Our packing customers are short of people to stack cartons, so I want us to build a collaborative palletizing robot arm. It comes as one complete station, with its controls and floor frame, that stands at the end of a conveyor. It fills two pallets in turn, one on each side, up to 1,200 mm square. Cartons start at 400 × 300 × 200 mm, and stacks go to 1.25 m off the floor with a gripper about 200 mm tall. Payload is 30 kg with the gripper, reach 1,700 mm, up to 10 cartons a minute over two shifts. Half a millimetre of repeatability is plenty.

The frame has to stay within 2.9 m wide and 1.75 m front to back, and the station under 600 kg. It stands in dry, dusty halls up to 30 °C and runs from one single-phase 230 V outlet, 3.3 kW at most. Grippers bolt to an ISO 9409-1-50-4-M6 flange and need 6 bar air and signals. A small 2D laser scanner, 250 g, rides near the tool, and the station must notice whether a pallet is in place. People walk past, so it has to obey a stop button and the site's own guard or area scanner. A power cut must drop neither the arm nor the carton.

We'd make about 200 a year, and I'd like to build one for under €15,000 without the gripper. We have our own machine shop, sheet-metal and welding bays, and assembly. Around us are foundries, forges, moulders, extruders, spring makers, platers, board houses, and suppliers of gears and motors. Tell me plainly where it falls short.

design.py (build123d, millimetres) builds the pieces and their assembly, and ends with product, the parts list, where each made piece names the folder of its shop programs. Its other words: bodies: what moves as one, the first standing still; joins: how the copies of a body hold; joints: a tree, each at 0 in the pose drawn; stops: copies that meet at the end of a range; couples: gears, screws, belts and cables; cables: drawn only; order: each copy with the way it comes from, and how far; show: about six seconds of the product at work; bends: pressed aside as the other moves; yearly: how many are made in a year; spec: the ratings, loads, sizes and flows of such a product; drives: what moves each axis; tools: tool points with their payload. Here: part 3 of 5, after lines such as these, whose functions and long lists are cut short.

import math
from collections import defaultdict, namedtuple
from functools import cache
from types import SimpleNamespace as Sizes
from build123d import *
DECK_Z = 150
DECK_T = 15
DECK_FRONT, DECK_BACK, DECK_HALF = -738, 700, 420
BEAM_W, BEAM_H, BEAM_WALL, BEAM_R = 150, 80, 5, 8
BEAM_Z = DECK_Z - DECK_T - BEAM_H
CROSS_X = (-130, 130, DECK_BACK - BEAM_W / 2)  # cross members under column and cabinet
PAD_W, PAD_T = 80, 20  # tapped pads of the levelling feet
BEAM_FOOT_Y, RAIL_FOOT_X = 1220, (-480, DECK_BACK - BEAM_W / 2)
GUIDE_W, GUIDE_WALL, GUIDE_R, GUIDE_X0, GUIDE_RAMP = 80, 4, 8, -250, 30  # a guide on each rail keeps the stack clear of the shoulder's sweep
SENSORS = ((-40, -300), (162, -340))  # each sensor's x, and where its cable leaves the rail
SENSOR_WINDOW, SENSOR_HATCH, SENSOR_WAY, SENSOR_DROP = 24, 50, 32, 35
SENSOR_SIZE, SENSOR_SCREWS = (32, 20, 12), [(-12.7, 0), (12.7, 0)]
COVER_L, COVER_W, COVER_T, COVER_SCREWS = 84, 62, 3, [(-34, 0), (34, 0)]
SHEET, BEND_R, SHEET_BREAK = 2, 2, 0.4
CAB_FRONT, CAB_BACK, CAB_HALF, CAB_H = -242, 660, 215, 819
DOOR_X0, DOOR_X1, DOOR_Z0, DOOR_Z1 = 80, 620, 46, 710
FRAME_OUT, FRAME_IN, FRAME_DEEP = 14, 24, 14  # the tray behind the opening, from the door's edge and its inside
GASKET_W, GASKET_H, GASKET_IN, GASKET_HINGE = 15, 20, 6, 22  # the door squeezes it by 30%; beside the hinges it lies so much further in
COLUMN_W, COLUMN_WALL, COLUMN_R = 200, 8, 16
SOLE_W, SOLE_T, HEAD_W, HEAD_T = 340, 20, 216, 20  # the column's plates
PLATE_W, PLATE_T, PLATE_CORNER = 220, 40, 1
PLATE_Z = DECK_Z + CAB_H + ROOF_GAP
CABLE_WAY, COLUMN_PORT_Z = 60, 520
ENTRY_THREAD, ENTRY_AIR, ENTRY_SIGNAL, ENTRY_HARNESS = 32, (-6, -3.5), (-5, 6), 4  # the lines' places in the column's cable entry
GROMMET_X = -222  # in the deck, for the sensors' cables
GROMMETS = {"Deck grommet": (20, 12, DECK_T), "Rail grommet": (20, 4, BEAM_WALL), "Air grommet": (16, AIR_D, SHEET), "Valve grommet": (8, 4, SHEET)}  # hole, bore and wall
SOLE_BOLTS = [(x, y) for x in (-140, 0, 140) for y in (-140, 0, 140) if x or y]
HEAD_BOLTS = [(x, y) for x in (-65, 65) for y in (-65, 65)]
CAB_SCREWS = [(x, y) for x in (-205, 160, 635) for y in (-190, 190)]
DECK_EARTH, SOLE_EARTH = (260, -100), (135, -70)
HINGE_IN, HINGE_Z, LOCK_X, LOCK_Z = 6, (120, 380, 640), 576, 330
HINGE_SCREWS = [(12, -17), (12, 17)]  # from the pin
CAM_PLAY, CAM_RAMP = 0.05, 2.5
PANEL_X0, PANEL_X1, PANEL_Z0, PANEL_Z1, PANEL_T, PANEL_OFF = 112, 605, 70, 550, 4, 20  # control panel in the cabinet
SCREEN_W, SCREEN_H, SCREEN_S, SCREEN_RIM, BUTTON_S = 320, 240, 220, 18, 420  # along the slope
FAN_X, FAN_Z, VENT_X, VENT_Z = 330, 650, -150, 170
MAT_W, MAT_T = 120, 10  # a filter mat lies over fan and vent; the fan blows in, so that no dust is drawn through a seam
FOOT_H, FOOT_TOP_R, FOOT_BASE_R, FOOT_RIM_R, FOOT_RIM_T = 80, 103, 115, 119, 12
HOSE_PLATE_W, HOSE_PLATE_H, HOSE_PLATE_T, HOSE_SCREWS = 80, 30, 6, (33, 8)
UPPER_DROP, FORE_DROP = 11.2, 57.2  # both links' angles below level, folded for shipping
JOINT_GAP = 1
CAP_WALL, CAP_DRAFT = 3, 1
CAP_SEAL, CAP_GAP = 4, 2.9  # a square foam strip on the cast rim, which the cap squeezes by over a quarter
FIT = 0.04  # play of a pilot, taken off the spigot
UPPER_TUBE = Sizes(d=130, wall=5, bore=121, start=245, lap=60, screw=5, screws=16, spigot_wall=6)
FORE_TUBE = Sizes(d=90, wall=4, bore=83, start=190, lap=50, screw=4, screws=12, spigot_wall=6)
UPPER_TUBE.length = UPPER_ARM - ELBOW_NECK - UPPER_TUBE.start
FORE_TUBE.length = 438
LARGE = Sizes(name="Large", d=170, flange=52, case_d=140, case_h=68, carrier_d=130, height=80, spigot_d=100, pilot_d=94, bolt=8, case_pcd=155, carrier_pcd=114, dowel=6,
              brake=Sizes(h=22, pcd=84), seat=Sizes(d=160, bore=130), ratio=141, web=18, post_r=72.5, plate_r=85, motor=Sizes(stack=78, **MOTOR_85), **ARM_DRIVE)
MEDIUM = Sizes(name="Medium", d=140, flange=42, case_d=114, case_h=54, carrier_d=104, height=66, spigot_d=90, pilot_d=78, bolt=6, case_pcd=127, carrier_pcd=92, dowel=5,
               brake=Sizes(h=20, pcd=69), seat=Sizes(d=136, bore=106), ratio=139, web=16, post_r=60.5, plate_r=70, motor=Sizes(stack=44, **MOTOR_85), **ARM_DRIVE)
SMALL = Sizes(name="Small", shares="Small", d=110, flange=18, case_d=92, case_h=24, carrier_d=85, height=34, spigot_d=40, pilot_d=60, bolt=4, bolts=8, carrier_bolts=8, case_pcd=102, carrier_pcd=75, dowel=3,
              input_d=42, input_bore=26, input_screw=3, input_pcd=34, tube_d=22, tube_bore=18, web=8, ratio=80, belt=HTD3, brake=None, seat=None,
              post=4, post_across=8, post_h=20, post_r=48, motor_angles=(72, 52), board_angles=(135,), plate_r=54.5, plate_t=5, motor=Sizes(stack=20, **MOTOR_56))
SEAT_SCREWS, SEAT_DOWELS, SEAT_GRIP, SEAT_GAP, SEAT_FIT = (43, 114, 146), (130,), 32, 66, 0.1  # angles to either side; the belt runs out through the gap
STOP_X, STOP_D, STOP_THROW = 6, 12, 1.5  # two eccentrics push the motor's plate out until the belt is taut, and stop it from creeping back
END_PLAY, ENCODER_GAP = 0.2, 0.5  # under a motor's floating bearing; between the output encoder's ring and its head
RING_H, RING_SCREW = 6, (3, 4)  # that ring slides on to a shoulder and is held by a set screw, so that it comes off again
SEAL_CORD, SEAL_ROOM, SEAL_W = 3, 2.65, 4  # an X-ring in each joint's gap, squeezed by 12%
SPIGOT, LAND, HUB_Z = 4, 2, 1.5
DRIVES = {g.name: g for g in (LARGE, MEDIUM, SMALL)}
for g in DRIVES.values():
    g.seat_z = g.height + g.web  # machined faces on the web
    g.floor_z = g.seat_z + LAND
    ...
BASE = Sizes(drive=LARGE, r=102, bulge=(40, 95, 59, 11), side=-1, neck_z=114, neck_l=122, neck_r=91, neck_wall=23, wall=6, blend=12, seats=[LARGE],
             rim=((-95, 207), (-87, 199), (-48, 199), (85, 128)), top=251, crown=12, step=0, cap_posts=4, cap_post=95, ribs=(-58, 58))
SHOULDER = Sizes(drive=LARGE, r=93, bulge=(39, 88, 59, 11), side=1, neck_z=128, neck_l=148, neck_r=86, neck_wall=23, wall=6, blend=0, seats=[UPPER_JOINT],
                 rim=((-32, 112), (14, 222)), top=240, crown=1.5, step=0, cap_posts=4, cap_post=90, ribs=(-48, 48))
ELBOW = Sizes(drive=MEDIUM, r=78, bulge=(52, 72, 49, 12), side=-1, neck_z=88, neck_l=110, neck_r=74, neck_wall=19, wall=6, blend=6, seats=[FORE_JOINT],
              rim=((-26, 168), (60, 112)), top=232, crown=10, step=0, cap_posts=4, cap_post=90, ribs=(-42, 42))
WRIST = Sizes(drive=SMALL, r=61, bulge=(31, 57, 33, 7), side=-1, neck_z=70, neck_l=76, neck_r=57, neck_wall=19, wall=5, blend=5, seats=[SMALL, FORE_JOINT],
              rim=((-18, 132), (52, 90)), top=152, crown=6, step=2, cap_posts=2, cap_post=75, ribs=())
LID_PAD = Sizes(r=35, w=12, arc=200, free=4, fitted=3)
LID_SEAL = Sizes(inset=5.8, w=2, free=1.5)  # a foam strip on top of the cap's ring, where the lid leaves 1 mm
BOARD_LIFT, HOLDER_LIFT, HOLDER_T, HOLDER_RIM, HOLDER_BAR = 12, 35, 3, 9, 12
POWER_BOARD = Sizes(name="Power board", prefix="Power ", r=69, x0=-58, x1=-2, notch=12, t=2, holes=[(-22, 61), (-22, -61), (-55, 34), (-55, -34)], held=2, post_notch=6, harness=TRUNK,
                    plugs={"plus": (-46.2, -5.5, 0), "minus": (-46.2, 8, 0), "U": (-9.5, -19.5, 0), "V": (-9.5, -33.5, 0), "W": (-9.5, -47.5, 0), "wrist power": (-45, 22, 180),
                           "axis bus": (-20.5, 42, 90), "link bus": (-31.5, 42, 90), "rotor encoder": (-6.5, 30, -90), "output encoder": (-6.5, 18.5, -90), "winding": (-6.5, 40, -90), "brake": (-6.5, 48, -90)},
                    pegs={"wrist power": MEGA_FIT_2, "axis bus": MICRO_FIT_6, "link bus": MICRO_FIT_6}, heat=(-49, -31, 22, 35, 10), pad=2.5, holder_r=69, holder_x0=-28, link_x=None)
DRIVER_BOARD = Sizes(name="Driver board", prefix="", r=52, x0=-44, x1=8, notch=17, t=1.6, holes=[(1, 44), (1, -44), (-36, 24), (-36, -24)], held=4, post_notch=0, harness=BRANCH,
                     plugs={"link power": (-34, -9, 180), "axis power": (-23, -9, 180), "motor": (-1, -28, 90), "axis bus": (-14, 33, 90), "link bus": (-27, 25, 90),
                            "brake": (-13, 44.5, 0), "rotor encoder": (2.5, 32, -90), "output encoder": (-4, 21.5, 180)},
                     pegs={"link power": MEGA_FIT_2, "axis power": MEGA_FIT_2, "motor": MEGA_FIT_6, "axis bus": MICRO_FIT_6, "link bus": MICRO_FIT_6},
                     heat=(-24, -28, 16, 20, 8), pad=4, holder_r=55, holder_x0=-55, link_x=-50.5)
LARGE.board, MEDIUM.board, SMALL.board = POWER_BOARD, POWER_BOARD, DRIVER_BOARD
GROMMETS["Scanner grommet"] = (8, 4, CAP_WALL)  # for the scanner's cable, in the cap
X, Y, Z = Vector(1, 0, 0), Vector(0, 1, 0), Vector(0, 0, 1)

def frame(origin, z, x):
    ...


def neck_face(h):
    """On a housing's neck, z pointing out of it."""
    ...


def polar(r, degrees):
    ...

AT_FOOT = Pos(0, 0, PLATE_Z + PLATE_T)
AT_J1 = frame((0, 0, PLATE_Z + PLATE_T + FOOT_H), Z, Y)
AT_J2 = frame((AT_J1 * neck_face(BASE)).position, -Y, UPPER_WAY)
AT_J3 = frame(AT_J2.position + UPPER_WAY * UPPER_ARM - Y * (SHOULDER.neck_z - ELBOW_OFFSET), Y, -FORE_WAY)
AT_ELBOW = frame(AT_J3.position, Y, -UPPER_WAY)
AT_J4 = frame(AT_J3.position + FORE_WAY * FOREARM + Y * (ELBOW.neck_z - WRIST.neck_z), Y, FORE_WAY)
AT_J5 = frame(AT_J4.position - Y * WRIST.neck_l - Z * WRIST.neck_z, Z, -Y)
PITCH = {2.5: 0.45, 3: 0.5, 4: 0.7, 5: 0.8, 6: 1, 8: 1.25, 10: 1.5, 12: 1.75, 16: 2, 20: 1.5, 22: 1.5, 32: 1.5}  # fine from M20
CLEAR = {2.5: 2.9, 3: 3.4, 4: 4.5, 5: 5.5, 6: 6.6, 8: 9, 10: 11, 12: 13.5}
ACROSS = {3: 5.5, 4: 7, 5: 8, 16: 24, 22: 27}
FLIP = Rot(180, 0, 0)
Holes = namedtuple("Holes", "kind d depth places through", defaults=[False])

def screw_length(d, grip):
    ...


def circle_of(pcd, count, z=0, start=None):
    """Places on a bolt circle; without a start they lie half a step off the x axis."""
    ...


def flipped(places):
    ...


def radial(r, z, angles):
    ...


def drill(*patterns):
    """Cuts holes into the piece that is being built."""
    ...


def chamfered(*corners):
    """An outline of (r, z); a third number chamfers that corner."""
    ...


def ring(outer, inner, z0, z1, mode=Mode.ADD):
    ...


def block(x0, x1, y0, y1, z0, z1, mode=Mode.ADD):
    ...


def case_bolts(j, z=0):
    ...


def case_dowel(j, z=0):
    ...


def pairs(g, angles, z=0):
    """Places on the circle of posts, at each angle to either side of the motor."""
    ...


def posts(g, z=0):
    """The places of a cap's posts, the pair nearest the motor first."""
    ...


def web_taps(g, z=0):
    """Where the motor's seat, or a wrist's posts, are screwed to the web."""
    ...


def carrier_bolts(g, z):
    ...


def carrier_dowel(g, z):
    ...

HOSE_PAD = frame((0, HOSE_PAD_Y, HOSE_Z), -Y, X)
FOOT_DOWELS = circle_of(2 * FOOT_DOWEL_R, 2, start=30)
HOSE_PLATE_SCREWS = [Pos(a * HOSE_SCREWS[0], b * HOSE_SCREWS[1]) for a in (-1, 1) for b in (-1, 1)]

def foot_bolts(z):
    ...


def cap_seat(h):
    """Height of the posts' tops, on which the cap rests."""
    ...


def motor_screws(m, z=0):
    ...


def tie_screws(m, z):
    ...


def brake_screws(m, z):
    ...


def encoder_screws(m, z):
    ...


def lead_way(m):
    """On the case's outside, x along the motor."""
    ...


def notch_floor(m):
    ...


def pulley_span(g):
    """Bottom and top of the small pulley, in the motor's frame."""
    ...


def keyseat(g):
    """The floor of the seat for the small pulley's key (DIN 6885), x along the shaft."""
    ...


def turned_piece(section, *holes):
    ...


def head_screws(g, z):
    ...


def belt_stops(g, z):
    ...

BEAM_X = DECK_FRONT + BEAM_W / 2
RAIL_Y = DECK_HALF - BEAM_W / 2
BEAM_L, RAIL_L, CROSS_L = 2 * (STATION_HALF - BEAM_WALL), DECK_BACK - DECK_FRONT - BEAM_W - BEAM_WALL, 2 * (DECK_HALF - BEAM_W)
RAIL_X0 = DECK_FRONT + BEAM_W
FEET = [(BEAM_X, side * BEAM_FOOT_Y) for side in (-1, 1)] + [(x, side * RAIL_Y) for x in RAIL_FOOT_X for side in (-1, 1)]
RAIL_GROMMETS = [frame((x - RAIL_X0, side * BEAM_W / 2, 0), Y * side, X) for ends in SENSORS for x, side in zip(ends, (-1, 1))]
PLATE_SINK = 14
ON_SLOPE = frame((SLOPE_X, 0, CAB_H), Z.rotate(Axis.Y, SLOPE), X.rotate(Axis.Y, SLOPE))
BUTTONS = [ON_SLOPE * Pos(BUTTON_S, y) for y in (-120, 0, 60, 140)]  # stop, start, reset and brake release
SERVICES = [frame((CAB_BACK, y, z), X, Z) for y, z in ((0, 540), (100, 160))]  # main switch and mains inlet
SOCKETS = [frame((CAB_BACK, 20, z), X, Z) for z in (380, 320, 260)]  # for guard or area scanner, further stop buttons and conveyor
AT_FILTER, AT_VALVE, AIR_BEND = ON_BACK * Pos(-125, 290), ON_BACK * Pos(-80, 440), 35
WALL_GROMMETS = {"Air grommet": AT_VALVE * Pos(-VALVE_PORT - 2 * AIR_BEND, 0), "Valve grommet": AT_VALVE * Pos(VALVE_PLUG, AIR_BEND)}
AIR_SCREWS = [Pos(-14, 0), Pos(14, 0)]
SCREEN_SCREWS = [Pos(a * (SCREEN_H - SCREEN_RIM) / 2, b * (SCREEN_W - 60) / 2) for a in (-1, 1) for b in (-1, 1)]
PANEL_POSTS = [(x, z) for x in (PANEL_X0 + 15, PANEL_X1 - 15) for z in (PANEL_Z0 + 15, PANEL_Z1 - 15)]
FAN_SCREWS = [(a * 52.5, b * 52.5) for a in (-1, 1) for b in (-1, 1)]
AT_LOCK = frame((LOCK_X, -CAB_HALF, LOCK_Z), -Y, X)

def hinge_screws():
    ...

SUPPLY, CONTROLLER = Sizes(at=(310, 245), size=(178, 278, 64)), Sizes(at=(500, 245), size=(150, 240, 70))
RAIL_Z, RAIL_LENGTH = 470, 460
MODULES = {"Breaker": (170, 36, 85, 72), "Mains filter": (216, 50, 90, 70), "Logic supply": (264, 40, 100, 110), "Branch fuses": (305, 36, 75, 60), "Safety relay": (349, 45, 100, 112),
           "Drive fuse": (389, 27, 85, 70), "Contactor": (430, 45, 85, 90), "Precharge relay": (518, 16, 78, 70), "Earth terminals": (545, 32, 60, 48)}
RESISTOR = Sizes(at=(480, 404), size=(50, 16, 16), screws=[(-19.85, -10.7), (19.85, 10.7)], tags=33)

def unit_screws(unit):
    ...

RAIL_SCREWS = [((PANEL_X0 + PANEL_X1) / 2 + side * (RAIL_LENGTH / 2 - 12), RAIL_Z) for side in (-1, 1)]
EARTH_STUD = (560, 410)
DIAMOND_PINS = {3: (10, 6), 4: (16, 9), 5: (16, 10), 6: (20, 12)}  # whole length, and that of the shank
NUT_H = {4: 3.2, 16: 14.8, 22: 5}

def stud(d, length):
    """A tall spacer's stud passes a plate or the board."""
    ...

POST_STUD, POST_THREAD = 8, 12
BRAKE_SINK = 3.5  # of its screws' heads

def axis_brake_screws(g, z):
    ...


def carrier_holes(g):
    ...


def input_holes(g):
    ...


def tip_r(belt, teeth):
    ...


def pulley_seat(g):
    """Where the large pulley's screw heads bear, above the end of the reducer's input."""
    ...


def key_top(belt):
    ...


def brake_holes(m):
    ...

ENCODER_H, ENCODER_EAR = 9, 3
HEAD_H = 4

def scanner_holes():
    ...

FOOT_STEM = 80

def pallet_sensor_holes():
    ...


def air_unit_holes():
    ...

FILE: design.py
CAM_Z, CAM_T = -2 * SHEET - FRAME_DEEP - CAM_PLAY, 3


@cache
def make_lock_body():
    return turned_piece(chamfered((6.05, CAM_Z + 0.5), (9.5, CAM_Z + 0.5), (9.5, -14), (11, -14, 0.5), (11, 0), (14, 0), (14, 4, 1.5), (6.05, 4)))


@cache
def make_lock_insert():
    """Its wing turns the cam and pulls the door open."""
    with BuildPart() as part:
        ring(12, 0, CAM_Z, 5)
        with BuildSketch(Plane.XY.offset(4.2)):
            Circle(12)
        extrude(amount=4)
        with BuildSketch(Plane.XY.offset(8.2)):
            SlotOverall(44, 7, rotation=90)
        extrude(amount=18)
        block(-4, 4, -4, 4, CAM_Z - CAM_T + 0.2, CAM_Z)
        ring(6, 0, CAM_Z - CAM_T, CAM_Z + 10, Mode.SUBTRACT)
    return part.part


@cache
def make_lock_cam():
    """A ramp on each edge draws the door into its gasket and on to its stop."""
    with BuildPart() as part:
        with BuildSketch(Plane.XY.offset(CAM_Z)):
            with Locations((11, 0)):
                SlotCenterToCenter(22, 18)
            Rectangle(8.1, 8.1, mode=Mode.SUBTRACT)
        extrude(amount=-CAM_T)
        for side in (-1, 1):
            with BuildSketch(Plane.YZ.offset(10)):
                Polygon(*[(side * 3, CAM_Z), (side * 9, CAM_Z - CAM_RAMP), (side * 9, CAM_Z)][::side], align=None)
            extrude(amount=25, mode=Mode.SUBTRACT)
    return part.part


def hinge_holes():
    return [Holes("tap", 4, 4, [frame((x, SHEET + FRAME_DEEP - HINGE_IN, z), Y, X) for x, z in HINGE_SCREWS], True)]


@cache
def make_hinge_frame_leaf():
    """About the pin; the door lies toward -y, and the frame's floor toward +y."""
    floor, knuckle = SHEET + FRAME_DEEP - HINGE_IN, 2 * (HINGE_IN - SHEET)
    with BuildPart() as part:
        block(0, 20, floor - 4, floor, -25, 25)
        for z in (-25, 10.1):
            block(0, 5, 0, floor, z, z + 14.9)
            ring(knuckle - 0.6, 0, z, z + 14.9)
        ring(4, 0, -25, 25)
        drill(*hinge_holes())
    return part.part


@cache
def make_hinge_door_leaf():
    skin = SHEET - HINGE_IN
    with BuildPart() as part:
        block(0, 20, skin, skin + 3, -10, 10)
        ring(-2 * skin - 0.2, 0, -10, 10)
        ring(4.1, 0, -10, 10, Mode.SUBTRACT)
    return part.part


def screen_holes():
    return [Holes("tap", 4, 8, flipped(SCREEN_SCREWS))]


@cache
def make_touch_screen():
    w, h = SCREEN_H / 2, SCREEN_W / 2
    with BuildPart() as part:
        with BuildSketch():
            RectangleRounded(SCREEN_H, SCREEN_W, 8)
        extrude(amount=12)
        block(-w + 24, w - 24, -h + 30, h - 30, 11, 12, Mode.SUBTRACT)
        block(-w + SCREEN_RIM + 2, w - SCREEN_RIM - 2, -h + SCREEN_RIM + 2, h - SCREEN_RIM - 2, -36, 0)
        drill(*screen_holes())
    return part.part


def fan_holes():
    return [Holes("tap", 4, 10, flipped([Pos(x, y) for x, y in FAN_SCREWS]))]


@cache
def make_fan():
    with BuildPart() as part:
        with BuildSketch():
            RectangleRounded(120, 120, 6)
            Circle(57, mode=Mode.SUBTRACT)
            Circle(22)
            with PolarLocations(39, 7):
                Rectangle(39, 5)
        extrude(amount=38)
        drill(*fan_holes())
    return part.part


MAT_FLOOR, MAT_RIM, MAT_BARB = 2, 2, 0.5


@cache
def make_mat_holder():
    """A tray on the screws of a 120 fan, with a short bead on two opposite sides of its rim."""
    half = MAT_W / 2 + MAT_RIM
    with BuildPart() as part:
        block(-half, half, -half, half, 0, MAT_FLOOR + MAT_T)
        block(-half - MAT_BARB, half + MAT_BARB, -half / 2, half / 2, MAT_FLOOR + 4, MAT_FLOOR + 6)
        chamfer(part.edges().filter_by(Axis.Y).filter_by_position(Axis.Z, MAT_FLOOR + 6, MAT_FLOOR + 6).filter_by(lambda e: abs(e.center().X) > half + 0.1), MAT_BARB - 0.05)
        block(-MAT_W / 2, MAT_W / 2, -MAT_W / 2, MAT_W / 2, MAT_FLOOR, MAT_FLOOR + MAT_T, Mode.SUBTRACT)
        block(-48, 48, -48, 48, 0, MAT_FLOOR, Mode.SUBTRACT)
        drill(Holes("drill", CLEAR[4], MAT_FLOOR, [Pos(x, y, MAT_FLOOR) for x, y in FAN_SCREWS]))
    return part.part


@cache
def make_filter_mat():
    """Its corners are cut to clear the screws."""
    with BuildPart() as part:
        block(-MAT_W / 2, MAT_W / 2, -MAT_W / 2, MAT_W / 2, MAT_FLOOR, MAT_FLOOR + MAT_T)
        chamfer(part.edges().filter_by(Axis.Z), 22)
    return part.part

@cache
def make_mat_cover():
    inside, top = MAT_W / 2 + MAT_RIM + 0.1, MAT_FLOOR + MAT_T
    with BuildPart() as part:
        block(-inside - MAT_RIM, inside + MAT_RIM, -inside - MAT_RIM, inside + MAT_RIM, 1, top + MAT_FLOOR)
        fillet(part.edges().filter_by(Axis.Z), MAT_RIM)
        block(-inside, inside, -inside, inside, 0, top, Mode.SUBTRACT)
        block(-inside - MAT_BARB, inside + MAT_BARB, -inside / 2 - 1, inside / 2 + 1, MAT_FLOOR + 4, MAT_FLOOR + 6.2, Mode.SUBTRACT)
        with BuildSketch(Plane.XY.offset(top)):
            with GridLocations(0, 11, 1, 9):
                SlotOverall(104, 7)
        extrude(amount=MAT_FLOOR, mode=Mode.SUBTRACT)
    return part.part


@cache
def make_precharge_resistor():
    length, width, height = RESISTOR.size
    with BuildPart() as part:
        block(-length / 2, length / 2, -width / 2, width / 2, 0, height)
        block(-length / 2, length / 2, -14.5, 14.5, 0, 2)
        block(-RESISTOR.tags - 2, RESISTOR.tags + 2, -2, 2, height / 2 - 2, height / 2 + 2)
        drill(Holes("drill", CLEAR[3], 2, [Pos(x, y, 2) for x, y in RESISTOR.screws]))
    return part.part


def boxed_unit(unit):
    w, h, depth = unit.size
    with BuildPart() as part:
        block(-w / 2, w / 2, -h / 2, h / 2, 0, depth)
        block(-w / 2, w / 2, -h / 2 - 16, h / 2 + 16, 0, 2)
        drill(Holes("drill", CLEAR[4], 2, [Pos(x, y, 2) for x, y in unit_screws(unit)]))
    return part.part


@cache
def make_drive_supply():
    return boxed_unit(SUPPLY)


@cache
def make_controller():
    return boxed_unit(CONTROLLER)


@cache
def make_din_rail():
    """Top hat rail 35 x 7.5 to EN 60715."""
    with BuildPart() as part:
        with BuildSketch(Plane.YZ):
            half = [(13.5, 0), (13.5, 6.5), (17.5, 6.5), (17.5, 7.5), (12.5, 7.5), (12.5, 1)]
            Polygon(*half, *[(-y, z) for y, z in half[::-1]], align=None)
        extrude(amount=RAIL_LENGTH / 2, both=True)
        drill(Holes("drill", CLEAR[4], 1, [Pos(side * (RAIL_LENGTH / 2 - 12), 0, 1) for side in (-1, 1)]))
    return part.part


@cache
def make_module(name):
    """A unit whose foot grips the top hat rail."""
    _, w, h, depth = MODULES[name]
    with BuildPart() as part:
        block(-w / 2, w / 2, -h / 2, h / 2, 4, 45)
        block(-w / 2, w / 2, -h / 2 + 15, h / 2 - 15, 45, depth)
        block(-w, w, -17.5, 17.5, 6.5, 7.5, Mode.SUBTRACT)
        block(-w, w, -16.7, 16.7, 0, 6.5, Mode.SUBTRACT)
    return part.part


# ================================================================ the pieces
WHITE, BLACK, GLOSS, CREAM = "#eeeff1 paint", "#1b1c1d paint", "#0b0b0d plastic", "#d6d4cb paint"
CAST, WROUGHT, STEEL, THIN = "aluminium A356", "aluminium 6061-T6", "mild steel S235", "steel DC01"
pieces = {}


def made(material, finish, *names):
    for name in names:
        pieces[name] = {"folder": name.lower().replace(" ", "_"), "material": material, "finish": finish}


def bought(name, sold_as, material, finish, grams, *threads):
    pieces[name] = {"bought": sold_as, "material": material, "finish": finish, "grams": grams, **({"threads": list(threads)} if threads else {})}


def thread(male, d, start, end):
    return {"male": male, "d": d, "pitch": PITCH[d], "from": list(start), "to": list(end)}


def threads_of(patterns):
    return [thread(False, h.d, p.position, (p * Pos(0, 0, -h.depth)).position) for h in patterns if h.kind == "tap" for p in h.places]


made(STEEL, BLACK, "Deck", "Front beam", "Rail", "Cross member", "Tube cap", "Foot pad", "Anchor pad", "Pallet guide", "Guide ramp", "Sensor cover", "Column sole", "Column", "Column head", "Mounting plate")
made(THIN, CREAM, "Door side", "Fan side", "Hood", "Door", "Door frame")
made(STEEL, "zinc steel", "Control panel", "Scanner backing")
# The foundry delivers the castings heat treated to T6, which is no step of its own here
made(CAST, WHITE, "Foot", "Base housing", "Shoulder housing", "Elbow housing", "Wrist housing", "Elbow", "Upper cone", "Forearm cone", "Wrist cone")
made(WROUGHT, WHITE, "Upper tube", "Forearm tube", "Hose plate")
made(CAST, "#0b0b0d paint", "Shoulder lid")
made("ABS", GLOSS, "Base cap", "Shoulder cap", "Elbow cap", "Wrist cap", "Scanner cap")
made("steel C45", "blackened steel", "Tool plate", "Tool shaft")
made("stainless steel 304", "stainless steel", "Scanner bracket")
made("FR4", "#1d6b3a plastic", "Driver board", "Power board")
made("acetal (POM)", "black plastic", "Cable holder", "Power cable holder")
made(WROUGHT, "aluminium", "Heat block", "Power heat block")
made("free-cutting steel 11SMnPb30", "blackened steel", "Belt stop")

# Torques at the joint, in N m. Rated is the lesser of the reducer's rating and what the motor gives through belt and reducer at 75%; the drives limit their current to the peak.
# A brake's torque is given without the reducer's friction; with it (70% backward) it stays under the reducer's momentary limit.
#          ratio   motor at full speed   asked at full reach     rated         peak       brake   reducer: rated, start and stop, momentary
#   J1      242        4,830 rpm                0             495 (27 A)     900 (49 A)     564        495 at 15 rpm, 1,237, 2,475
#   J2      242        4,830                  945             690 (38 A)   1,237 (68 A)   1,692        690 at 5 rpm, 1,237, 2,475
#   J3      238        4,770                  370             373 (21 A)     670 (37 A)     695        373 at 5 rpm, 670, 1,340
#   J4, J5  124        4,850                   54              63            137 (15 A)     100         63, 137, 255
# J2 and J3 turn at under 5 rpm on the mean of a cycle. J2 meets its 945 only in passing, at the far corner of a pallet, and its brake closes whenever it stands for a second.
# Only in an emergency stop does J2's drive give its full 78 A: 1,880 N m halts the arm from 120 degrees a second in 0.4 s; the brake alone does so in 0.3 to 0.5 s.
# J2 loses 125 W in ordinary duty (650 N m at 25 degrees a second: winding 30, gears 83, brake 5, board 7). The housing sheds 4 W/K and the lid 0.4: at 25 C they leave the housing at 52 C and the motor at 61 C.
RATINGS = {
    "Large": Sizes(reducer="hollow cycloidal reducer 170, 141:1, 495 N m rated at 15 rpm and 690 at 5 rpm, 1237 N m peak, with roller bearing for 2430 N m", reducer_grams=(4300, 5800, 900),
                   motor="frameless motor 85 x 78, 48 V 2600 W, 5.2 N m at 52 A rated, 7.8 N m at 78 A peak, with winding sensor", motor_grams=(2300, 840),
                   belt="HTD 5M", belt_length=325, cord="carbon", bearing="6003"),
    "Medium": Sizes(reducer="hollow cycloidal reducer 140, 139:1, 268 N m rated at 15 rpm and 373 at 5 rpm, 670 N m peak, with roller bearing for 1160 N m", reducer_grams=(2600, 3050, 750),
                    motor="frameless motor 85 x 44, 48 V 1500 W, 3 N m at 30 A rated, 7 N m at 70 A peak, with winding sensor", motor_grams=(1450, 470)),
    "Small": Sizes(reducer="hollow strain wave reducer size 25, 80:1, 63 N m rated, 137 N m peak, with crossed roller bearing", reducer_grams=(720, 520, 240),
                   motor="frameless motor 56 x 20, 48 V 400 W, 0.75 N m at 7.5 A rated, 2.2 N m peak, with winding sensor", motor_grams=(280, 85),
                   belt="HTD 3M", belt_length=234, cord="glass", bearing="6900")}
BRAKES = {"Base": ("hollow spring-applied brake 94 x 22, 24 V 12 W, 4 N m", 640, 110), "Large": ("hollow spring-applied brake 94 x 22, 12 N m, 24 V, with economiser: 20 W to open, 5 W to hold", 690, 110),
          "Medium": ("hollow spring-applied brake 78 x 20, 5 N m, 24 V, with economiser: 16 W to open, 4 W to hold", 340, 60), "Small": ("spring-applied brake 24 V 6 W, 0.8 N m", 170, 18)}
for name, (sold_as, grams, disc_grams) in BRAKES.items():
    bought(f"{name} brake", sold_as, "steel", "zinc steel", grams, *(threads_of(brake_holes(SMALL.motor)) if name == "Small" else []))
    bought(f"{name} brake disc", sold_as, "steel", "dark grey paint", disc_grams)
for size, g in DRIVES.items():
    r, m, belt = RATINGS[size], g.motor, g.belt
    made(WROUGHT, "aluminium", f"{size} motor case", f"{size} motor plate", f"{size} board plate", *([f"{size} motor seat"] if g.seat else []))
    made("steel C45", "steel", f"{size} rotor shaft")
    made("free-cutting steel 11SMnPb30", "blackened steel", f"{size} cable tube")
    bought(f"{size} reducer case", r.reducer, "steel", "blackened steel", r.reducer_grams[0])
    bought(f"{size} reducer carrier", r.reducer, "steel", "steel", r.reducer_grams[1], *threads_of(carrier_holes(g)))
    bought(f"{size} reducer input", r.reducer, "steel", "steel", r.reducer_grams[2], *threads_of(input_holes(g)))
    bought(f"{size} joint seal", f"X-ring {g.d} x {SEAL_CORD}, NBR 70, greased", "rubber NBR", "black rubber", round(g.d / 35, 1))
    bought(f"{size} stator", r.motor, "steel", "copper", r.motor_grams[0])
    bought(f"{size} rotor", r.motor, "steel", "nickel", r.motor_grams[1])
    if g.shares != size:
        continue
    big = size == "Large"
    made(WROUGHT, "aluminium", f"{size} end shield")
    pieces[f"{size} bearing inner"], pieces[f"{size} bearing outer"] = {"bought": f"BEARING {r.bearing}"}, {"bought": f"BEARING {r.bearing}"}
    bought(f"{size} motor encoder", f"magnetic encoder 17 bit, 3.3 V 20 mA, {m.ears} mm ears", "PBT-GF30", "black plastic", 18 if big else 9)
    bought(f"{size} encoder ring", f"magnetic encoder ring {g.tube_d - 1} x {g.tube_d + 8} x {RING_H}, for a set screw", "steel", "blackened steel", 21 if big else 16,
           thread(False, RING_SCREW[0], (g.tube_d / 2 + 3.8, 0, RING_H / 2), (g.tube_d / 2 - 0.3, 0, RING_H / 2)))
    bought(f"{size} input pulley", f"timing pulley {r.belt}, {belt.large} teeth, for {belt.width} mm", "aluminium", "aluminium", 215 if big else 32)
    bought(f"{size} motor pulley", f"flanged timing pulley {r.belt}, {belt.small} teeth, bore {belt.bore} with keyway", "steel", "blackened steel", 260 if big else 78,
           thread(False, belt.set_screw[0], (tip_r(belt, belt.small) - belt.depth, 0, belt.width / 2), (key_top(belt) + 0.3, 0, belt.width / 2)))
    bought(f"{size} key", "parallel key DIN 6885 A {0} x {0} x {1}".format(*belt.key), "steel C45", "steel", 3.7 if big else 0.25)
    bought(f"{size} belt", f"toothed belt {r.belt}-{r.belt_length}-{belt.width}, {r.cord} cord", "rubber CR", "black rubber", 30 if big else 6)
    bought(f"{size} lead bush", f"slot grommet {m.notch} wide, for three leads {m.lead_d}" if big else f"cable grommet {m.lead_hole} x {m.lead_d}, flanged", "rubber EPDM", "black rubber", 1.8 if big else 0.3)
bought("Small motor post", f"hexagon post {SMALL.post_across} x {SMALL.post_h}, tapped M{SMALL.post}, with a steel stud", "aluminium", "aluminium", 4,
       thread(True, SMALL.post, (0, 0, 0), (0, 0, -POST_STUD)), thread(False, SMALL.post, (0, 0, SMALL.post_h), (0, 0, SMALL.post_h - POST_THREAD)))
CAP_SEALS = {"Base cap seal": BASE, "Shoulder cap seal": SHOULDER, "Elbow cap seal": ELBOW, "Wrist cap seal": WRIST}
for name, h in CAP_SEALS.items():
    bought(name, f"self-adhesive foam strip {CAP_SEAL} x {CAP_SEAL}, closed cell", "foam", "black rubber", round(h.r / 50, 1))
for name, b, grams in (("Gap pad", DRIVER_BOARD, 4), ("Power gap pad", POWER_BOARD, 6)):
    bought(name, f"self-adhesive thermal gap pad {b.heat[2]} x {b.heat[3]} x {b.pad}, 6 W/m K", "silicone", "#8a8d90 rubber", grams)
bought("Lid pad", f"self-adhesive thermal gap pad {LID_PAD.free} thick, die-cut to an arch, 6 W/m K", "silicone", "#8a8d90 rubber", 19)
bought("Lid seal", f"self-adhesive foam strip {LID_SEAL.w} x {LID_SEAL.free}, closed cell", "foam", "black rubber", 0.4)
bought("Encoder magnet", "encoder magnet 6 x 2.5, magnetised across", "steel", "nickel", 0.5)
bought("Read head", "absolute encoder read head 19 bit, 3.3 V", "PBT-GF30", "black plastic", 3)
bought("Scanner base", "2D laser scanner 24 V 4 W", "aluminium", "#0f7fb8 paint", 170, *threads_of(scanner_holes()))
bought("Scanner hood", "2D laser scanner 24 V 4 W", "PC", GLOSS, 80)
bought("Upper band", f"worm-drive hose band {UPPER_TUBE.d} with conduit clip", "stainless steel 304", "stainless steel", 70)
bought("Forearm band", f"worm-drive hose band {FORE_TUBE.d} with conduit clip", "stainless steel 304", "stainless steel", 55)
pieces["Upper band"]["flexible"] = pieces["Forearm band"]["flexible"] = True
bought("Hose gland", "conduit gland M20 for corrugated hose 26", "PA6", "black plastic", 14, thread(True, 20, (0, 0, 0), (0, 0, -10)))
bought("Cable entry", "split cable entry M32 with strain relief, for five lines", "PA6", "black plastic", 28, thread(True, ENTRY_THREAD, (0, 0, 0), (0, 0, -10)))
bought("Levelling foot", "levelling foot M16, 80 across, with anti-slip pad", "steel", "blackened steel", 430, thread(True, 16, (0, 0, 18), (0, 0, FOOT_STEM)))
bought("Pallet sensor", "laser sensor with background suppression, 24 V, range 350, M8 plug", "ABS", "#2155a8 plastic", 15, *threads_of(pallet_sensor_holes()))
for (name, (hole, bore, wall)), grams in zip(GROMMETS.items(), (4, 4, 1.5, 0.6, 0.7)):
    bought(name, f"cable grommet {hole} x {wall}, bore {bore}", "rubber EPDM", "black rubber", grams)
bought("Earth lug", "ring terminal M4 for 4 mm2", "copper", "tin", 2)
bought("Weld stud", "weld stud ISO 13918 PT M4 x 8", "mild steel S235", "copper", 1, thread(True, 4, (0, 0, 1), (0, 0, 8)))
bought("Lock washer", "serrated lock washer DIN 6798 M4", "spring steel", "zinc steel", 0.1)
BARREL = thread(True, 22, (0, 0, 0), (0, 0, -14))
bought("Stop button", "emergency stop button 22 mm, two break contacts 24 V 6 A", "PA6", "#c81e1e plastic", 60, BARREL)
bought("Push button", "lit push button 22 mm, 24 V", "PA6", "#2b8a3e plastic", 30, BARREL)
bought("Release button", "key-operated push button 22 mm, hold to run, 24 V 6 A", "PA6", "#e6c319 plastic", 45, BARREL)
bought("Signal socket", "panel socket 22 mm, M12 eight poles, 24 V 2 A", "brass", "nickel", 35, BARREL)
bought("Main switch", "main switch 22 mm, two poles 230 V 25 A", "PA6", "#c81e1e plastic", 90, BARREL)
bought("Mains inlet", "panel plug 22 mm, three poles 230 V 25 A", "PA6", "#2155a8 plastic", 30, BARREL)
bought("Air filter", "filter regulator G1/4, 0.5 to 8 bar, with push-in fittings 10", "aluminium", "#b9bcbf paint", 220, *threads_of(air_unit_holes()))
bought("Air valve", "solenoid valve 3/2 G1/4, bistable, 24 V 3 W, 900 l/min, IP65, with silencer and push-in fittings 10", "aluminium", "aluminium", 260, *threads_of(air_unit_holes()))
bought("Panel nut", "panel nut M22 x 1.5", "brass", "nickel", 10, thread(False, 22, (0, 0, 0), (0, 0, NUT_H[22])))
bought("Lock body", "quarter-turn cabinet lock with lockable wing knob", "zinc", "chrome", 40, BARREL)
bought("Lock insert", "quarter-turn cabinet lock with lockable wing knob", "zinc", "chrome", 65, thread(False, 6, (0, 0, CAM_Z - CAM_T), (0, 0, CAM_Z + 10)))
bought("Lock cam", "ramped cam 32 for 8 mm square", "steel", "zinc steel", 14)
bought("Hinge frame leaf", "concealed cabinet hinge, to weld on the door and screw to the frame", "mild steel S235", CREAM, 45, *threads_of(hinge_holes()))
bought("Hinge door leaf", "concealed cabinet hinge, to weld on the door and screw to the frame", "mild steel S235", CREAM, 14)
bought("Door gasket", f"self-adhesive soft foam strip {GASKET_W} x {GASKET_H}, skinned, squeezed to {FRAME_DEEP}", "foam", "black rubber", 40)
bought("Mat holder", f"filter holder for a {MAT_W} fan", "ABS", "black plastic", 22)
bought("Mat cover", f"louvred snap-on cover for a {MAT_W} filter holder", "ABS", "black plastic", 30)
bought("Filter mat", f"filter mat {MAT_W} x {MAT_T}, class G3", "felt", "#e8e8e4 rubber", 3)
bought("Touch screen", "touch panel 12 inch, 24 V 20 W", "aluminium", "#15171a plastic", 2400, *threads_of(screen_holes()))
bought("Fan", "fan 120 x 38, 24 V 6 W", "PBT-GF30", "black plastic", 280, *threads_of(fan_holes()))
bought("Drive supply", "power supply 230 V to 48 V, 3000 W, with fan and brake chopper", "aluminium", "aluminium", 4000)
bought("Controller", "robot controller with PLC and I/O, 24 V 30 W", "steel", "dark grey paint", 2200)
bought("Din rail", f"top hat rail 35 x 7.5 x {RAIL_LENGTH}", "steel", "zinc steel", 130)
bought("Breaker", "circuit breaker, two poles 230 V C20, with 30 mA residual-current trip", "PA6", "#e8e8e4 plastic", 230)
bought("Mains filter", "mains filter 230 V 20 A for top hat rail", "steel", "zinc steel", 400)
bought("Logic supply", "power supply 230 V to 24 V, 240 W, for top hat rail", "aluminium", "aluminium", 650)
bought("Safety relay", "two-channel safety relay 24 V, three input circuits, feedback loop, four delayed contacts 6 A", "PA6", "#e6c319 plastic", 350)
bought("Drive fuse", "fuse holder for top hat rail, with a fuse 63 A, 80 V DC", "PA6", "#e8e8e4 plastic", 130)
bought("Branch fuses", "four fuse terminals 24 V for top hat rail, with fuses 4 A, 3 A, 4 A and 1 A", "PA6", "#8a8d90 plastic", 80)
bought("Contactor", "DC contactor 48 V 80 A, coil 24 V, with mirror contact", "PA6", "#55585c plastic", 450)
bought("Precharge relay", "relay 48 V DC 16 A with forcibly guided contacts, coil 24 V, for top hat rail", "PA6", "#8a8d90 plastic", 70)
bought("Precharge resistor", "aluminium-clad wirewound resistor 4.7 ohm, 50 W", "aluminium", "#c9a227 paint", 30)
bought("Earth terminals", "earth terminal block, six ways 4 mm2, for top hat rail", "PA6", "#9ab52a plastic", 90)
pieces["Panel standoff"], pieces["Lid screw"] = {"bought": f"STANDOFF M5x{PANEL_OFF}"}, {"bought": "TAPPING 2.9x13", "finish": "zinc steel"}
pieces["Nut M4"], pieces["Nut M16"] = {"bought": "ISO4032 M4"}, {"bought": "ISO4032 M16"}

# ================================================================ where each copy stands, and the order of assembly
# Every screw, post and set screw of the arm that goes into metal is fitted with medium thread locker.
places, bodies, joins = defaultdict(list), {"frame": []}, []
STANDARDS = {"Screw": "ISO4762", "Button screw": "ISO7380", "Sunk screw": "ISO10642", "Set screw": "ISO4026"}


def put(piece, body, *spots):
    """Stands copies of a piece on a body, and gives their names."""
    names = [f"{piece}-{len(places[piece]) + k + 1}" for k in range(len(spots))]
    places[piece] += spots
    bodies.setdefault(body, []).extend(names)
    return names


def way(at, local=Z):
    """A direction in the frame at, as seen in the product's."""
    return [round(v, 6) for v in (at * Pos(local)).position - at.position]


def step(copies, source, travel):
    return {"put": copies, "from": list(source), "travel": travel}


def fit(piece, body, spots, travel, side=1):
    """One step: copies that come in along their own z."""
    return step(put(piece, body, *spots), way(spots[0], Z * side), travel)


def screws(d, length, body, spots, travel=60, kind="Screw"):
    pieces[f"{kind} M{d}x{length}"] = {"bought": f"{STANDARDS[kind]} M{d}x{length}", "finish": "steel" if kind == "Button screw" else "blackened steel"}
    return fit(f"{kind} M{d}x{length}", body, spots, travel)


def spacers(d, length, body, spots, travel):
    name = f"Spacer M{d}x{length}"
    bought(name, f"hexagon spacer M{d} x {length}, male and female", "steel", "zinc steel", round(ACROSS[d] ** 2 * length * 0.0068),
           thread(True, d, (0, 0, 0), (0, 0, -stud(d, length))), thread(False, d, (0, 0, length), (0, 0, length - min(length - 3, 12))))
    return fit(name, body, spots, travel)


def dowel(d, body, at, host, length, deep):
    """Pressed to the floor of its hole in host."""
    pieces[f"Dowel {d}x{length}"] = {"bought": f"ISO2338 {d}x{length}"}
    return joined(fit(f"Dowel {d}x{length}", body, [at * Pos(0, 0, -deep)], 40), host, "press")


def diamond_pin(d, body, at, host):
    """Clocks a piloted flange. Its shank is pressed into host, with the head's lands square to the radius."""
    length, shank = DIAMOND_PINS[d]
    name = f"Diamond pin {d}x{length}"
    bought(name, f"diamond dowel pin {d} m6 x {length}, hardened and ground, with a shank {shank} long to press in", "steel", "steel", round(d * d * length * 0.0053, 1))
    return joined(fit(name, body, [at * Pos(0, 0, -shank)], 40), host, "press")


def joined(done, host, how):
    joins.extend([copy, host, how] for copy in done["put"])
    return done


def aside(name, steps, source, travel):
    """A group that is built on the bench, and the step that brings it in."""
    steps[0] = {"put": steps[0]["put"]}
    return [{"group": name, "steps": steps}, step([f"@{name}"], source, travel)]


def on(at, spots):
    return [at * p for p in spots]


def last(piece):
    return f"{piece}-{len(places[piece])}"


# An earth point of its own for each painted part that can be touched, masked from the powder
EARTHS = {"Deck-1": ("frame", Pos(*DECK_EARTH, DECK_Z)), "Column sole-1": ("frame", Pos(*SOLE_EARTH, DECK_Z + SOLE_T)),
          "Door side-1": ("frame", frame((-10, SHEET - CAB_HALF, DECK_Z + 400), Y, X)), "Door-1": ("door", frame((170, SHEET - CAB_HALF, DECK_Z + 330), Y, -Z))}


def earth_screw(at):
    return [fit("Lock washer", "frame", [at], 30), fit("Earth lug", "frame", [at * Pos(0, 0, 0.5)], 30), screws(4, 6, "frame", [at * Pos(0, 0, 1.5)], 30)]


def from_below(piece, body, at):
    """Into the cabinet through its open bottom, and on to a wall."""
    return {"put": put(piece, body, at), "path": [[60 * v for v in way(at)], [0, 0, -600]]}


def earth_stud(host):
    body, at = EARTHS[host]
    return [joined(from_below("Weld stud", body, at), host, "weld"), *[from_below(piece, body, at * Pos(0, 0, z)) for piece, z in (("Lock washer", 1), ("Earth lug", 1.5), ("Nut M4", 2.5))]]


AT_COVERS = [frame((x, side * (DECK_HALF + GUIDE_W / 2), BEAM_Z + BEAM_H), Z, X * side) for x, _ in SENSORS for side in (-1, 1)]


def floor_frame():
    """Stitch welded to the underside of the deck (MAG)."""
    middle, down = BEAM_Z + BEAM_H / 2, -Z
    steps = [fit("Deck", "frame", [Pos(0, 0, DECK_Z - DECK_T)], 100)]
    tubes = [("Front beam", frame((BEAM_X, -BEAM_L / 2, middle), Z, Y)), ("Rail", Pos(RAIL_X0, -RAIL_Y, middle)), ("Rail", Pos(RAIL_X0, RAIL_Y, middle) * FLIP),
             *[("Cross member", frame((x - BEAM_WALL * (x == CROSS_X[-1]), -CROSS_L / 2, middle), Z, Y)) for x in CROSS_X]]
    for piece, at in tubes:
        steps.append(joined(step(put(piece, "frame", at), down, 120), "Deck-1", "weld"))
    joins.extend([rail, other, "weld"] for rail in ("Rail-1", "Rail-2") for other in ("Front beam-1", "Cross member-1", "Cross member-2", "Cross member-3"))
    for side, rail in ((-1, "Rail-1"), (1, "Rail-2")):
        steps.append(joined(fit("Tube cap", "frame", [frame((BEAM_X, side * BEAM_L / 2, middle), Y * side, X)], 40), "Front beam-1", "weld"))
        steps.append(joined(fit("Tube cap", "frame", [frame((RAIL_X0 + RAIL_L, side * RAIL_Y, middle), X, Y)], 40), rail, "weld"))
    for x, y in FEET:
        pad = fit("Foot pad" if x == RAIL_FOOT_X[0] else "Anchor pad", "frame", [Pos(x, y, BEAM_Z - PAD_T) * Rot(0, 0, 180 * (x < 0))], 40, -1)
        steps.append(joined(pad, "Front beam-1" if x == BEAM_X else "Rail-1" if y < 0 else "Rail-2", "weld"))
    run, rise = polar(1, GUIDE_RAMP)
    for side, rail in ((-1, "Rail-1"), (1, "Rail-2")):
        steps.append(joined(step(put("Pallet guide", "frame", frame((GUIDE_X0, side * (DECK_HALF + GUIDE_W / 2), middle), Z * side, X)), Y * side, 40), rail, "weld"))
        for x, inward in ((GUIDE_X0, 1), (DECK_BACK, -1)):
            at = frame((x, side * DECK_HALF, middle), (-inward * rise, side * run, 0), (inward * run, side * rise, 0))
            steps.append(joined(fit("Guide ramp", "frame", [at], 40), last("Pallet guide"), "weld"))
    steps += earth_screw(EARTHS["Deck-1"][1])
    for k, (x, y) in enumerate(FEET):
        steps += aside(f"foot {k + 1}", [fit("Levelling foot", "frame", [Pos(x, y, 0)], 0), fit("Nut M16", "frame", [Pos(x, y, BEAM_Z - PAD_T - NUT_H[16])], 70)], down, 60)
    for k, at in enumerate(AT_COVERS):
        hung = at * Pos(0, 0, -SENSOR_DROP)
        steps += [joined(fit("Rail grommet", "frame", [places["Rail"][k % 2] * p], 20), f"Rail-{k % 2 + 1}", "snap") for p in RAIL_GROMMETS[k // 2 * 2:][:2]]
        steps[-2] = {"put": steps[-2]["put"], "path": [[(GUIDE_W / 2 + 3) * v for v in way(at, Y)], [0, 0, GUIDE_W]]}
        steps += aside(f"sensor {k + 1}", [fit("Pallet sensor", "frame", [hung], 0), spacers(3, SENSOR_DROP, "frame", [hung * Pos(*p) for p in SENSOR_SCREWS], 20), fit("Sensor cover", "frame", [at], 20),
                                           screws(3, 8, "frame", [at * Pos(*p, COVER_T) for p in SENSOR_SCREWS], 20, "Button screw")], Z, 60)
        steps.append(screws(4, 8, "frame", [at * Pos(*p, COVER_T) for p in COVER_SCREWS], 20, "Button screw"))
    steps.append(joined(fit("Deck grommet", "frame", [Pos(GROMMET_X, 0, DECK_Z)], 30), "Deck-1", "snap"))
    steps[0] = {"put": steps[0]["put"]}
    return steps


AT_DECK = Pos(0, 0, DECK_Z)
AT_PANEL = frame((0, CAB_HALF - PANEL_OFF - PANEL_T, DECK_Z), -Y, X)
AT_FAN, AT_VENT = [frame((x, CAB_HALF - SHEET, DECK_Z + z), -Y, X) for x, z in ((FAN_X, FAN_Z), (VENT_X, VENT_Z))]
AT_SCREEN = AT_DECK * ON_SLOPE * Pos(SCREEN_S, 0)
AT_PORT = frame((COLUMN_W / 2, 0, DECK_Z + SOLE_T + COLUMN_PORT_Z), X, Y)
HINGE_AT = Vector(DOOR_X0 + HINGE_IN, -CAB_HALF + HINGE_IN, DECK_Z)


def column():
    weldment = [fit("Column sole", "frame", [AT_DECK], 0), joined(fit("Column", "frame", [Pos(0, 0, DECK_Z + SOLE_T)], 40), "Column sole-1", "weld"),
                joined(fit("Column head", "frame", [Pos(0, 0, PLATE_Z - HEAD_T)], 40), "Column-1", "weld"), *earth_screw(EARTHS["Column sole-1"][1]),
                fit("Cable entry", "frame", [AT_PORT], 30)]
    return [*aside("column", weldment, Z, 50), screws(10, 30, "frame", [Pos(x, y, DECK_Z + SOLE_T) for x, y in SOLE_BOLTS])]


def through_panel(piece, body, at):
    """A 22 mm unit from the front, and its nut from behind."""
    return [fit(piece, body, [at], 60), fit("Panel nut", body, [at * Pos(0, 0, -SHEET) * FLIP], 45)]


def cabinet():
    hinges = [Pos(HINGE_AT + Z * z) for z in HINGE_Z]
    shell = [fit("Fan side", "frame", [AT_DECK], 0), joined(fit("Panel standoff", "frame", [frame((x, CAB_HALF, DECK_Z + z), -Y, X) for x, z in PANEL_POSTS], 40, -1), "Fan side-1", "press"),
             joined(step(put("Hood", "frame", AT_DECK), -Y, 60), "Fan side-1", "weld")]
    side = [step(put("Door side", "frame", AT_DECK), -Y, 0), joined(step(put("Door frame", "frame", AT_DECK), Y, 30), "Door side-1", "weld")]
    shell += aside("door side", side, -Y, 60)
    joins.append(["Door side-1", "Hood-1", "weld"])
    door = [step(put("Door", "door", AT_DECK), -Y, 0)]
    for at in hinges:
        door.append(step(put("Hinge frame leaf", "frame", at) + put("Hinge door leaf", "door", at), Y, 30))
        joins.append([last("Hinge door leaf"), "Door-1", "weld"])
    # Side and door are welded and coated before the gasket is stuck on and the door is hung
    shell += [*earth_stud("Door side-1"), joined(step(put("Door gasket", "frame", AT_DECK), -Y, 40), "Door frame-1", "glue"), *aside("door", door + earth_stud("Door-1"), -Y, 60),
              screws(4, 6, "frame", on(AT_DECK, hinge_screws()), 30, "Button screw")]
    shell += [fit("Lock body", "door", [AT_DECK * AT_LOCK], 60), fit("Panel nut", "door", [AT_DECK * AT_LOCK * Pos(0, 0, -SHEET) * FLIP], 45)]
    shell[-2]["put"] += put("Lock insert", "latch", AT_DECK * AT_LOCK)
    shell += [fit("Lock cam", "latch", [AT_DECK * AT_LOCK], 20, -1), screws(6, 12, "latch", [AT_DECK * AT_LOCK * Pos(0, 0, CAM_Z - CAM_T) * FLIP], 30, "Button screw")]
    shell += [fit("Touch screen", "frame", [AT_SCREEN], 60), screws(4, 8, "frame", [AT_SCREEN * Pos(0, 0, -SHEET) * p * FLIP for p in SCREEN_SCREWS], 50, "Button screw"),
              fit("Fan", "frame", [AT_FAN], 50)]
    for at in (AT_FAN, AT_VENT):
        outside = at * Pos(0, 0, -SHEET) * FLIP
        shell += [fit("Mat holder", "frame", [outside], 30), screws(4, 10, "frame", [outside * Pos(x, y, MAT_FLOOR) for x, y in FAN_SCREWS], 30, "Button screw")]
        if at is AT_VENT:
            shell.append(fit("Nut M4", "frame", [at * Pos(x, y) for x, y in FAN_SCREWS], 20))
        shell += [fit("Filter mat", "frame", [outside], 30), joined(fit("Mat cover", "frame", [outside], 30), last("Mat holder"), "snap")]
    for piece, at in zip(("Stop button", "Push button", "Push button", "Release button", "Main switch", "Mains inlet", *["Signal socket"] * len(SOCKETS)), BUTTONS + SERVICES + SOCKETS):
        shell += through_panel(piece, "frame", AT_DECK * at)
    for piece, at in (("Air filter", AT_FILTER), ("Air valve", AT_VALVE)):
        shell += [fit(piece, "frame", [AT_DECK * at], 30), screws(4, 8, "frame", flipped(on(AT_DECK * at * Pos(0, 0, -SHEET), AIR_SCREWS)), 30, "Button screw")]
    shell += [joined(fit(name, "frame", [AT_DECK * at], 20), "Hood-1", "snap") for name, at in WALL_GROMMETS.items()]

    panel = [fit("Control panel", "frame", [AT_PANEL * Pos(0, 0, -PANEL_T)], 0)]
    for piece, unit in (("Drive supply", SUPPLY), ("Controller", CONTROLLER)):
        at = AT_PANEL * Pos(*unit.at)
        panel += [fit(piece, "frame", [at], 30), screws(4, 6, "frame", [at * Pos(x, y, 2) for x, y in unit_screws(unit)], 90)]
    panel += [fit("Din rail", "frame", [AT_PANEL * Pos((PANEL_X0 + PANEL_X1) / 2, RAIL_Z)], 30), screws(4, 6, "frame", [AT_PANEL * Pos(x, z, 1) for x, z in RAIL_SCREWS], 30),
              *earth_screw(AT_PANEL * Pos(*EARTH_STUD)), fit("Precharge resistor", "frame", [AT_PANEL * Pos(*RESISTOR.at)], 30),
              screws(3, 6, "frame", [AT_PANEL * Pos(*RESISTOR.at) * Pos(x, y, 2) for x, y in RESISTOR.screws], 30)]
    for name, (x, *_) in MODULES.items():
        panel.append(joined(fit(name, "frame", [AT_PANEL * Pos(x + 55 * k, RAIL_Z) for k in range(1 + (name == "Contactor"))], 30), "Din rail-1", "snap"))
    shell += [*aside("controls", panel, -Y, 30), screws(5, 12, "frame", [AT_PANEL * Pos(x, z) for x, z in PANEL_POSTS], 40)]
    shell[-2] = {"put": ["@controls"], "path": [[0, -30, 0], [0, 0, -600]]}
    return [*aside("cabinet", shell, Z, 900), screws(6, 12, "frame", [Pos(x, y, DECK_Z + SHEET) for x, y in CAB_SCREWS], 30, "Button screw")]


AT_GLAND = AT_FOOT * HOSE_PAD * Pos(0, 0, HOSE_PLATE_T)

def foot():
    steps = [fit("Mounting plate", "frame", [Pos(0, 0, PLATE_Z)], 50), screws(12, 45, "frame", [Pos(x, y, PLATE_Z + PLATE_T - PLATE_SINK) for x, y in HEAD_BOLTS], 70)]
    steps += [dowel(8, "frame", AT_FOOT * p, "Mounting plate-1", 24, 16) for p in FOOT_DOWELS]
    return steps + [fit("Foot", "frame", [AT_FOOT], 50), screws(10, screw_length(10, FOOT_RIM_T - LAND), "frame", on(AT_FOOT, foot_bolts(FOOT_RIM_T - LAND)), 110),
                    fit("Hose plate", "frame", [AT_FOOT * HOSE_PAD], 30), screws(4, screw_length(4, HOSE_PLATE_T), "frame", on(AT_GLAND, HOSE_PLATE_SCREWS), 30),
                    fit("Hose gland", "frame", [AT_GLAND], 30)]


# Each joint: its housing's sizes and place, the seat that its reducer's output is bolted to, the bodies that carry the two, its axis and its range.
# The arm stands folded against the cabinet: it must unfold first, as in after, before a joint has its whole range.
JOINTS = [Sizes(name="J1", h=BASE, at=AT_J1, seat=AT_FOOT * Pos(0, 0, FOOT_H), inner="turret", outer="frame", axis=Z, range=[-175, 175], after={"J2": 60}),
          Sizes(name="J2", h=SHOULDER, at=AT_J2, seat=AT_J1 * neck_face(BASE), inner="upper arm", outer="turret", axis=Y, range=[UPPER_DROP - 20, UPPER_DROP + 160], after={"J3": 90}),
          Sizes(name="J3", h=ELBOW, at=AT_J3, seat=AT_ELBOW, inner="forearm", outer="upper arm", axis=Y, range=[180 - UPPER_DROP - FORE_DROP + end for end in (-150, 150)], after={"J2": 80}),
          Sizes(name="J4", h=WRIST, at=AT_J4, seat=AT_J5 * neck_face(WRIST), inner="forearm", outer="wrist", axis=Y, range=[-180, 180], after={"J2": 60}),
          Sizes(name="J5", h=WRIST, at=AT_J5, seat=AT_J5, inner="wrist", outer="tool", axis=Z, range=[-180, 180], after={})]
J1, J2, J3, J4, J5 = JOINTS
# Each joint's motor and brake, its rated and peak torque and its speed; J1 lifts nothing, so it takes the elbow's motor and a lighter brake, and its peak is held to 900 to spare the shoulder casting's web
for j, fitted in zip(JOINTS, [(MEDIUM, "Base", 495, 900, 120), (LARGE, "Large", 690, 1237, 120), (MEDIUM, "Medium", 373, 670, 120), *[(SMALL, "Small", 63, 137, 234)] * 2]):
    j.motor_of, j.brake, j.rated, j.peak, j.speed = fitted
    j.motor_at = j.at * Pos(j.h.drive.belt.centres, 0, j.h.drive.deck_z)


def motor(j):
    """The motor on its plate, with encoder and pulley; the belt hangs on that pulley, and slides over the large one as the plate goes in."""
    g, at, fixed, rotor = j.h.drive, j.motor_at, j.inner, f"{j.name} rotor"
    m, size, kin, up = j.motor_of.motor, j.motor_of.name, g.shares, way(j.at)
    shaft = [fit(f"{size} rotor shaft", rotor, [at], 0)]
    j.shaft = last(f"{size} rotor shaft")
    shaft.append(joined(fit(f"{size} rotor", rotor, [at * Pos(0, 0, m.stack_z)], 130), j.shaft, "glue"))
    for z, side in ((m.front - m.bearing[2], -1), (m.case_h - 3, 1)):
        shaft.append(joined(fit(f"{kin} bearing inner", rotor, [at * Pos(0, 0, z)], 60, side), j.shaft, "press"))
        shaft[-1]["put"] += put(f"{kin} bearing outer", fixed, at * Pos(0, 0, z))
    steps = [fit(f"{size} motor case", fixed, [at], 0)]
    brake = at * Pos(0, 0, m.top)
    steps += [joined(fit(f"{size} stator", fixed, [at * Pos(0, 0, m.stack_z)], 110), last(f"{size} motor case"), "glue"),
              joined(fit(f"{kin} lead bush", fixed, [at * (Pos(0, 0, notch_floor(m)) if m.notch else lead_way(m))], 15), last(f"{size} motor case"), "glue"), *aside(f"{j.name} shaft", shaft, up, 170),
              fit(f"{kin} end shield", fixed, [at * Pos(0, 0, m.case_h)], 60), screws(m.tie, screw_length(m.tie, m.shield), fixed, on(at, tie_screws(m, m.top)))]
    joins.append([last(f"{kin} bearing outer"), last(f"{kin} end shield"), "glue"])  # this bearing locates the rotor
    if m.brake_h:
        steps.append(joined(fit(f"{j.brake} brake disc", rotor, [brake], 40), j.shaft, "glue"))
        steps[-1]["put"] += put(f"{j.brake} brake", fixed, brake)
        steps.append(screws(m.brake_screw, screw_length(m.brake_screw, m.brake_h), fixed, on(brake, brake_screws(m, m.brake_h))))
    set_d, set_length = g.belt.set_screw
    steps += [joined(fit("Encoder magnet", rotor, [brake * Pos(0, 0, m.brake_h - 1)], 20), j.shaft, "glue"),
              fit(f"{kin} motor encoder", fixed, [brake * Pos(0, 0, m.brake_h)], 20), screws(2.5, 8, fixed, on(brake, encoder_screws(m, m.brake_h + ENCODER_EAR)), 30),
              fit(f"{g.name} motor plate", fixed, [j.at * Pos(0, 0, g.plate_z)], 50, -1),
              screws(m.screw, screw_length(m.screw, g.plate_t), fixed, flipped(on(at, motor_screws(m, -g.plate_t))), 50, "Sunk screw"),
              fit(f"{kin} key", rotor, [at * keyseat(g)], 10), fit(f"{kin} motor pulley", rotor, [at * Pos(0, 0, g.belt_z - g.deck_z)], 40, -1),
              screws(set_d, set_length, rotor, on(at, radial(key_top(g.belt) + set_length, sum(pulley_span(g)) / 2, [0])), 30, "Set screw"),
              {"put": put(f"{kin} belt", fixed, j.at * Pos(0, 0, g.belt_z)), "path": [[15 * v for v in way(at, X)], [-40 * v for v in up]]}]
    j.stator, j.rotor, j.small = last(f"{size} stator"), last(f"{size} rotor"), last(f"{kin} motor pulley")
    return aside(f"{j.name} motor", steps, up, 180)


def brake_and_seat(j, clear):
    """In the arm's joints: the brake slides over the reducer's input, and the motor's seat goes on the web."""
    g, at, fixed = j.h.drive, j.at, j.inner
    brake, seat = at * Pos(0, 0, g.height + SPIGOT), at * Pos(0, 0, g.seat_z)
    steps = [step(put(f"{j.brake} brake disc", f"{j.name} input", brake) + put(f"{j.brake} brake", fixed, brake), way(at), clear),
             screws(3, screw_length(3, g.brake.h - BRAKE_SINK), fixed, on(brake, axis_brake_screws(g, g.brake.h - BRAKE_SINK)), clear)]
    ring = [fit(f"{g.name} motor seat", fixed, [seat], 0)]
    ring += [dowel(4, fixed, p, last(f"{g.name} motor seat"), 16, 9) for p in on(seat, pairs(g, SEAT_DOWELS, g.post_h))]
    return steps + aside(f"{j.name} seat", ring, way(at), clear) + [screws(g.post, screw_length(g.post, SEAT_GRIP), fixed, on(seat, web_taps(g, SEAT_GRIP)), clear)]


def electronics(j, clear):
    """The fixed plate with heat block, encoder head, board and cable holder."""
    g, at, fixed, b = j.h.drive, j.at, j.inner, j.h.drive.board
    block_piece, pad, holder = [(b.prefix + name).capitalize() for name in ("heat block", "gap pad", "cable holder")]
    deck, (x, y, _, _, high) = at * Pos(0, 0, g.deck_z), b.heat
    steps = [fit(f"{g.name} board plate", fixed, [at * Pos(0, 0, g.plate_z)], clear)]
    if g.seat:
        steps += [screws(g.post, screw_length(g.post, g.plate_t), fixed, on(deck, pairs(g, g.board_angles[1:])), clear), spacers(g.post, j.h.cap_post, fixed, on(deck, posts(g)[2:]), clear)]
    else:
        steps.append(screws(g.post, screw_length(g.post, g.plate_t), fixed, on(deck, pairs(g, g.board_angles)), clear, "Sunk screw"))
    holes = [deck * Pos(*hole) for hole in b.holes]
    lifted = lambda spots, z: [p * Pos(0, 0, z) for p in spots]
    steps += [joined(fit(block_piece, fixed, [deck * Pos(x, y, high / 2)], clear), last(f"{g.name} board plate"), "glue"), joined(fit(pad, fixed, [deck * Pos(x, y, high)], clear), last(block_piece), "glue"),
              fit("Read head", fixed, [deck * Pos(head_screws(g, 0)[0].position.X, 0)], clear), screws(2.5, 8, fixed, on(deck, head_screws(g, HEAD_H)), clear),
              spacers(3, BOARD_LIFT, fixed, holes, clear), fit(b.name, fixed, lifted([deck], BOARD_LIFT), clear)]
    if holes[b.held:]:
        steps.append(screws(3, 8, fixed, lifted(holes[b.held:], BOARD_LIFT + b.t), clear))
    top = BOARD_LIFT + b.t + HOLDER_LIFT
    return steps + [spacers(3, HOLDER_LIFT, fixed, lifted(holes[:b.held], BOARD_LIFT + b.t), clear), fit(holder, fixed, lifted([deck], top), clear),
                    screws(3, 8, fixed, lifted(holes[:b.held], top + HOLDER_T), clear)]


def joint(j, host, housing_piece):
    """One joint, built up on host: reducer, housing, brake, pulley, motor, belt, output encoder and board."""
    g, at, fixed, fast, up = j.h.drive, j.at, j.inner, f"{j.name} input", way(j.at)
    size, kin, clear, encoder_ring = g.name, g.shares, j.h.top - g.height, at * Pos(0, 0, g.deck_z - ENCODER_GAP - RING_H)
    reducer = [{"put": put(f"{size} reducer case", j.outer, j.seat) + put(f"{size} reducer carrier", fixed, at) + put(f"{size} reducer input", fast, at)}]
    j.case, j.carrier, j.input = reducer[0]["put"]
    reducer.append(joined(fit(f"{size} cable tube", j.outer, [j.seat], 170, -1), j.case, "press"))
    shell = [fit(housing_piece, fixed, [at], 0)]
    j.housing = last(housing_piece)
    # The pin is pressed into the bare housing, with an anvil behind the web, and slides into the carrier: no press force passes the reducer's bearing
    shell.append(diamond_pin(g.dowel, fixed, at * carrier_dowel(g, g.height) * FLIP, j.housing))
    shell.append(joined(fit(f"{size} joint seal", fixed, [at * Pos(0, 0, JOINT_GAP)], 20, -1), j.housing, "press"))
    steps = [diamond_pin(g.dowel, j.outer, j.seat * case_dowel(g), host), *aside(f"{j.name} reducer", reducer, up, 40),
             screws(g.bolt, screw_length(g.bolt, g.flange), j.outer, on(j.seat, case_bolts(g, g.flange)), 130),
             *aside(f"{j.name} housing", shell, up, 170), screws(g.bolt, screw_length(g.bolt, g.web), fixed, on(at, carrier_bolts(g, g.seat_z)), clear),
             *(brake_and_seat(j, clear) if g.seat else [fit(f"{kin} motor post", fixed, on(at, web_taps(g, g.seat_z)), clear)]),
             fit(f"{kin} input pulley", fast, [at * Pos(0, 0, g.input_z)], clear),
             screws(g.input_screw, screw_length(g.input_screw, pulley_seat(g)), fast, on(at, circle_of(g.input_pcd, 4, g.input_z + pulley_seat(g))), clear),
             fit(f"{kin} encoder ring", j.outer, [encoder_ring], clear), screws(*RING_SCREW, j.outer, on(encoder_ring, radial((g.tube_d - 1 - FIT) / 2 + RING_SCREW[1], RING_H / 2, [0])), 20, "Set screw"),
             *motor(j)]
    j.large, j.belt = last(f"{kin} input pulley"), last(f"{kin} belt")
    if g.seat:
        steps += [fit("Belt stop", fixed, [at * p * Pos(STOP_THROW, 0) for p in belt_stops(g, g.plate_z)], clear), screws(4, screw_length(4, g.plate_t), fixed, on(at, belt_stops(g, g.deck_z)), clear)]
    steps += [screws(g.post, screw_length(g.post, g.plate_t), fixed, on(at, pairs(g, g.motor_angles[1:], g.deck_z)), clear), spacers(g.post, j.h.cap_post, fixed, on(at, posts(g, g.deck_z)[:2]), clear)]
    return steps + electronics(j, clear)


def cap_on(j, piece, *fittings):
    g, seal = j.h.drive, next(name for name, h in CAP_SEALS.items() if h is j.h)
    strip, cover = joined(fit(seal, j.inner, [j.at], 170), j.housing, "glue"), [fit(piece, j.inner, [j.at], 170)]
    for fitting in fittings:
        cover = aside(piece.lower(), cover + fitting(), way(j.at), 170)
    return [strip] + cover + [screws(g.post, 10, j.inner, on(j.at, posts(g, cap_seat(j.h) + CAP_WALL)[:j.h.cap_posts]), 30, "Button screw")]


def cone_on(j, piece, c):
    at, k = j.at * neck_face(j.h), c.joint
    return [diamond_pin(k.dowel, j.inner, at * case_dowel(k), j.housing), fit(piece, j.inner, [at], 40),
            screws(k.bolt, screw_length(k.bolt, k.flange), j.inner, on(at, case_bolts(k, k.flange)), c.length + c.tube.lap + 20)]
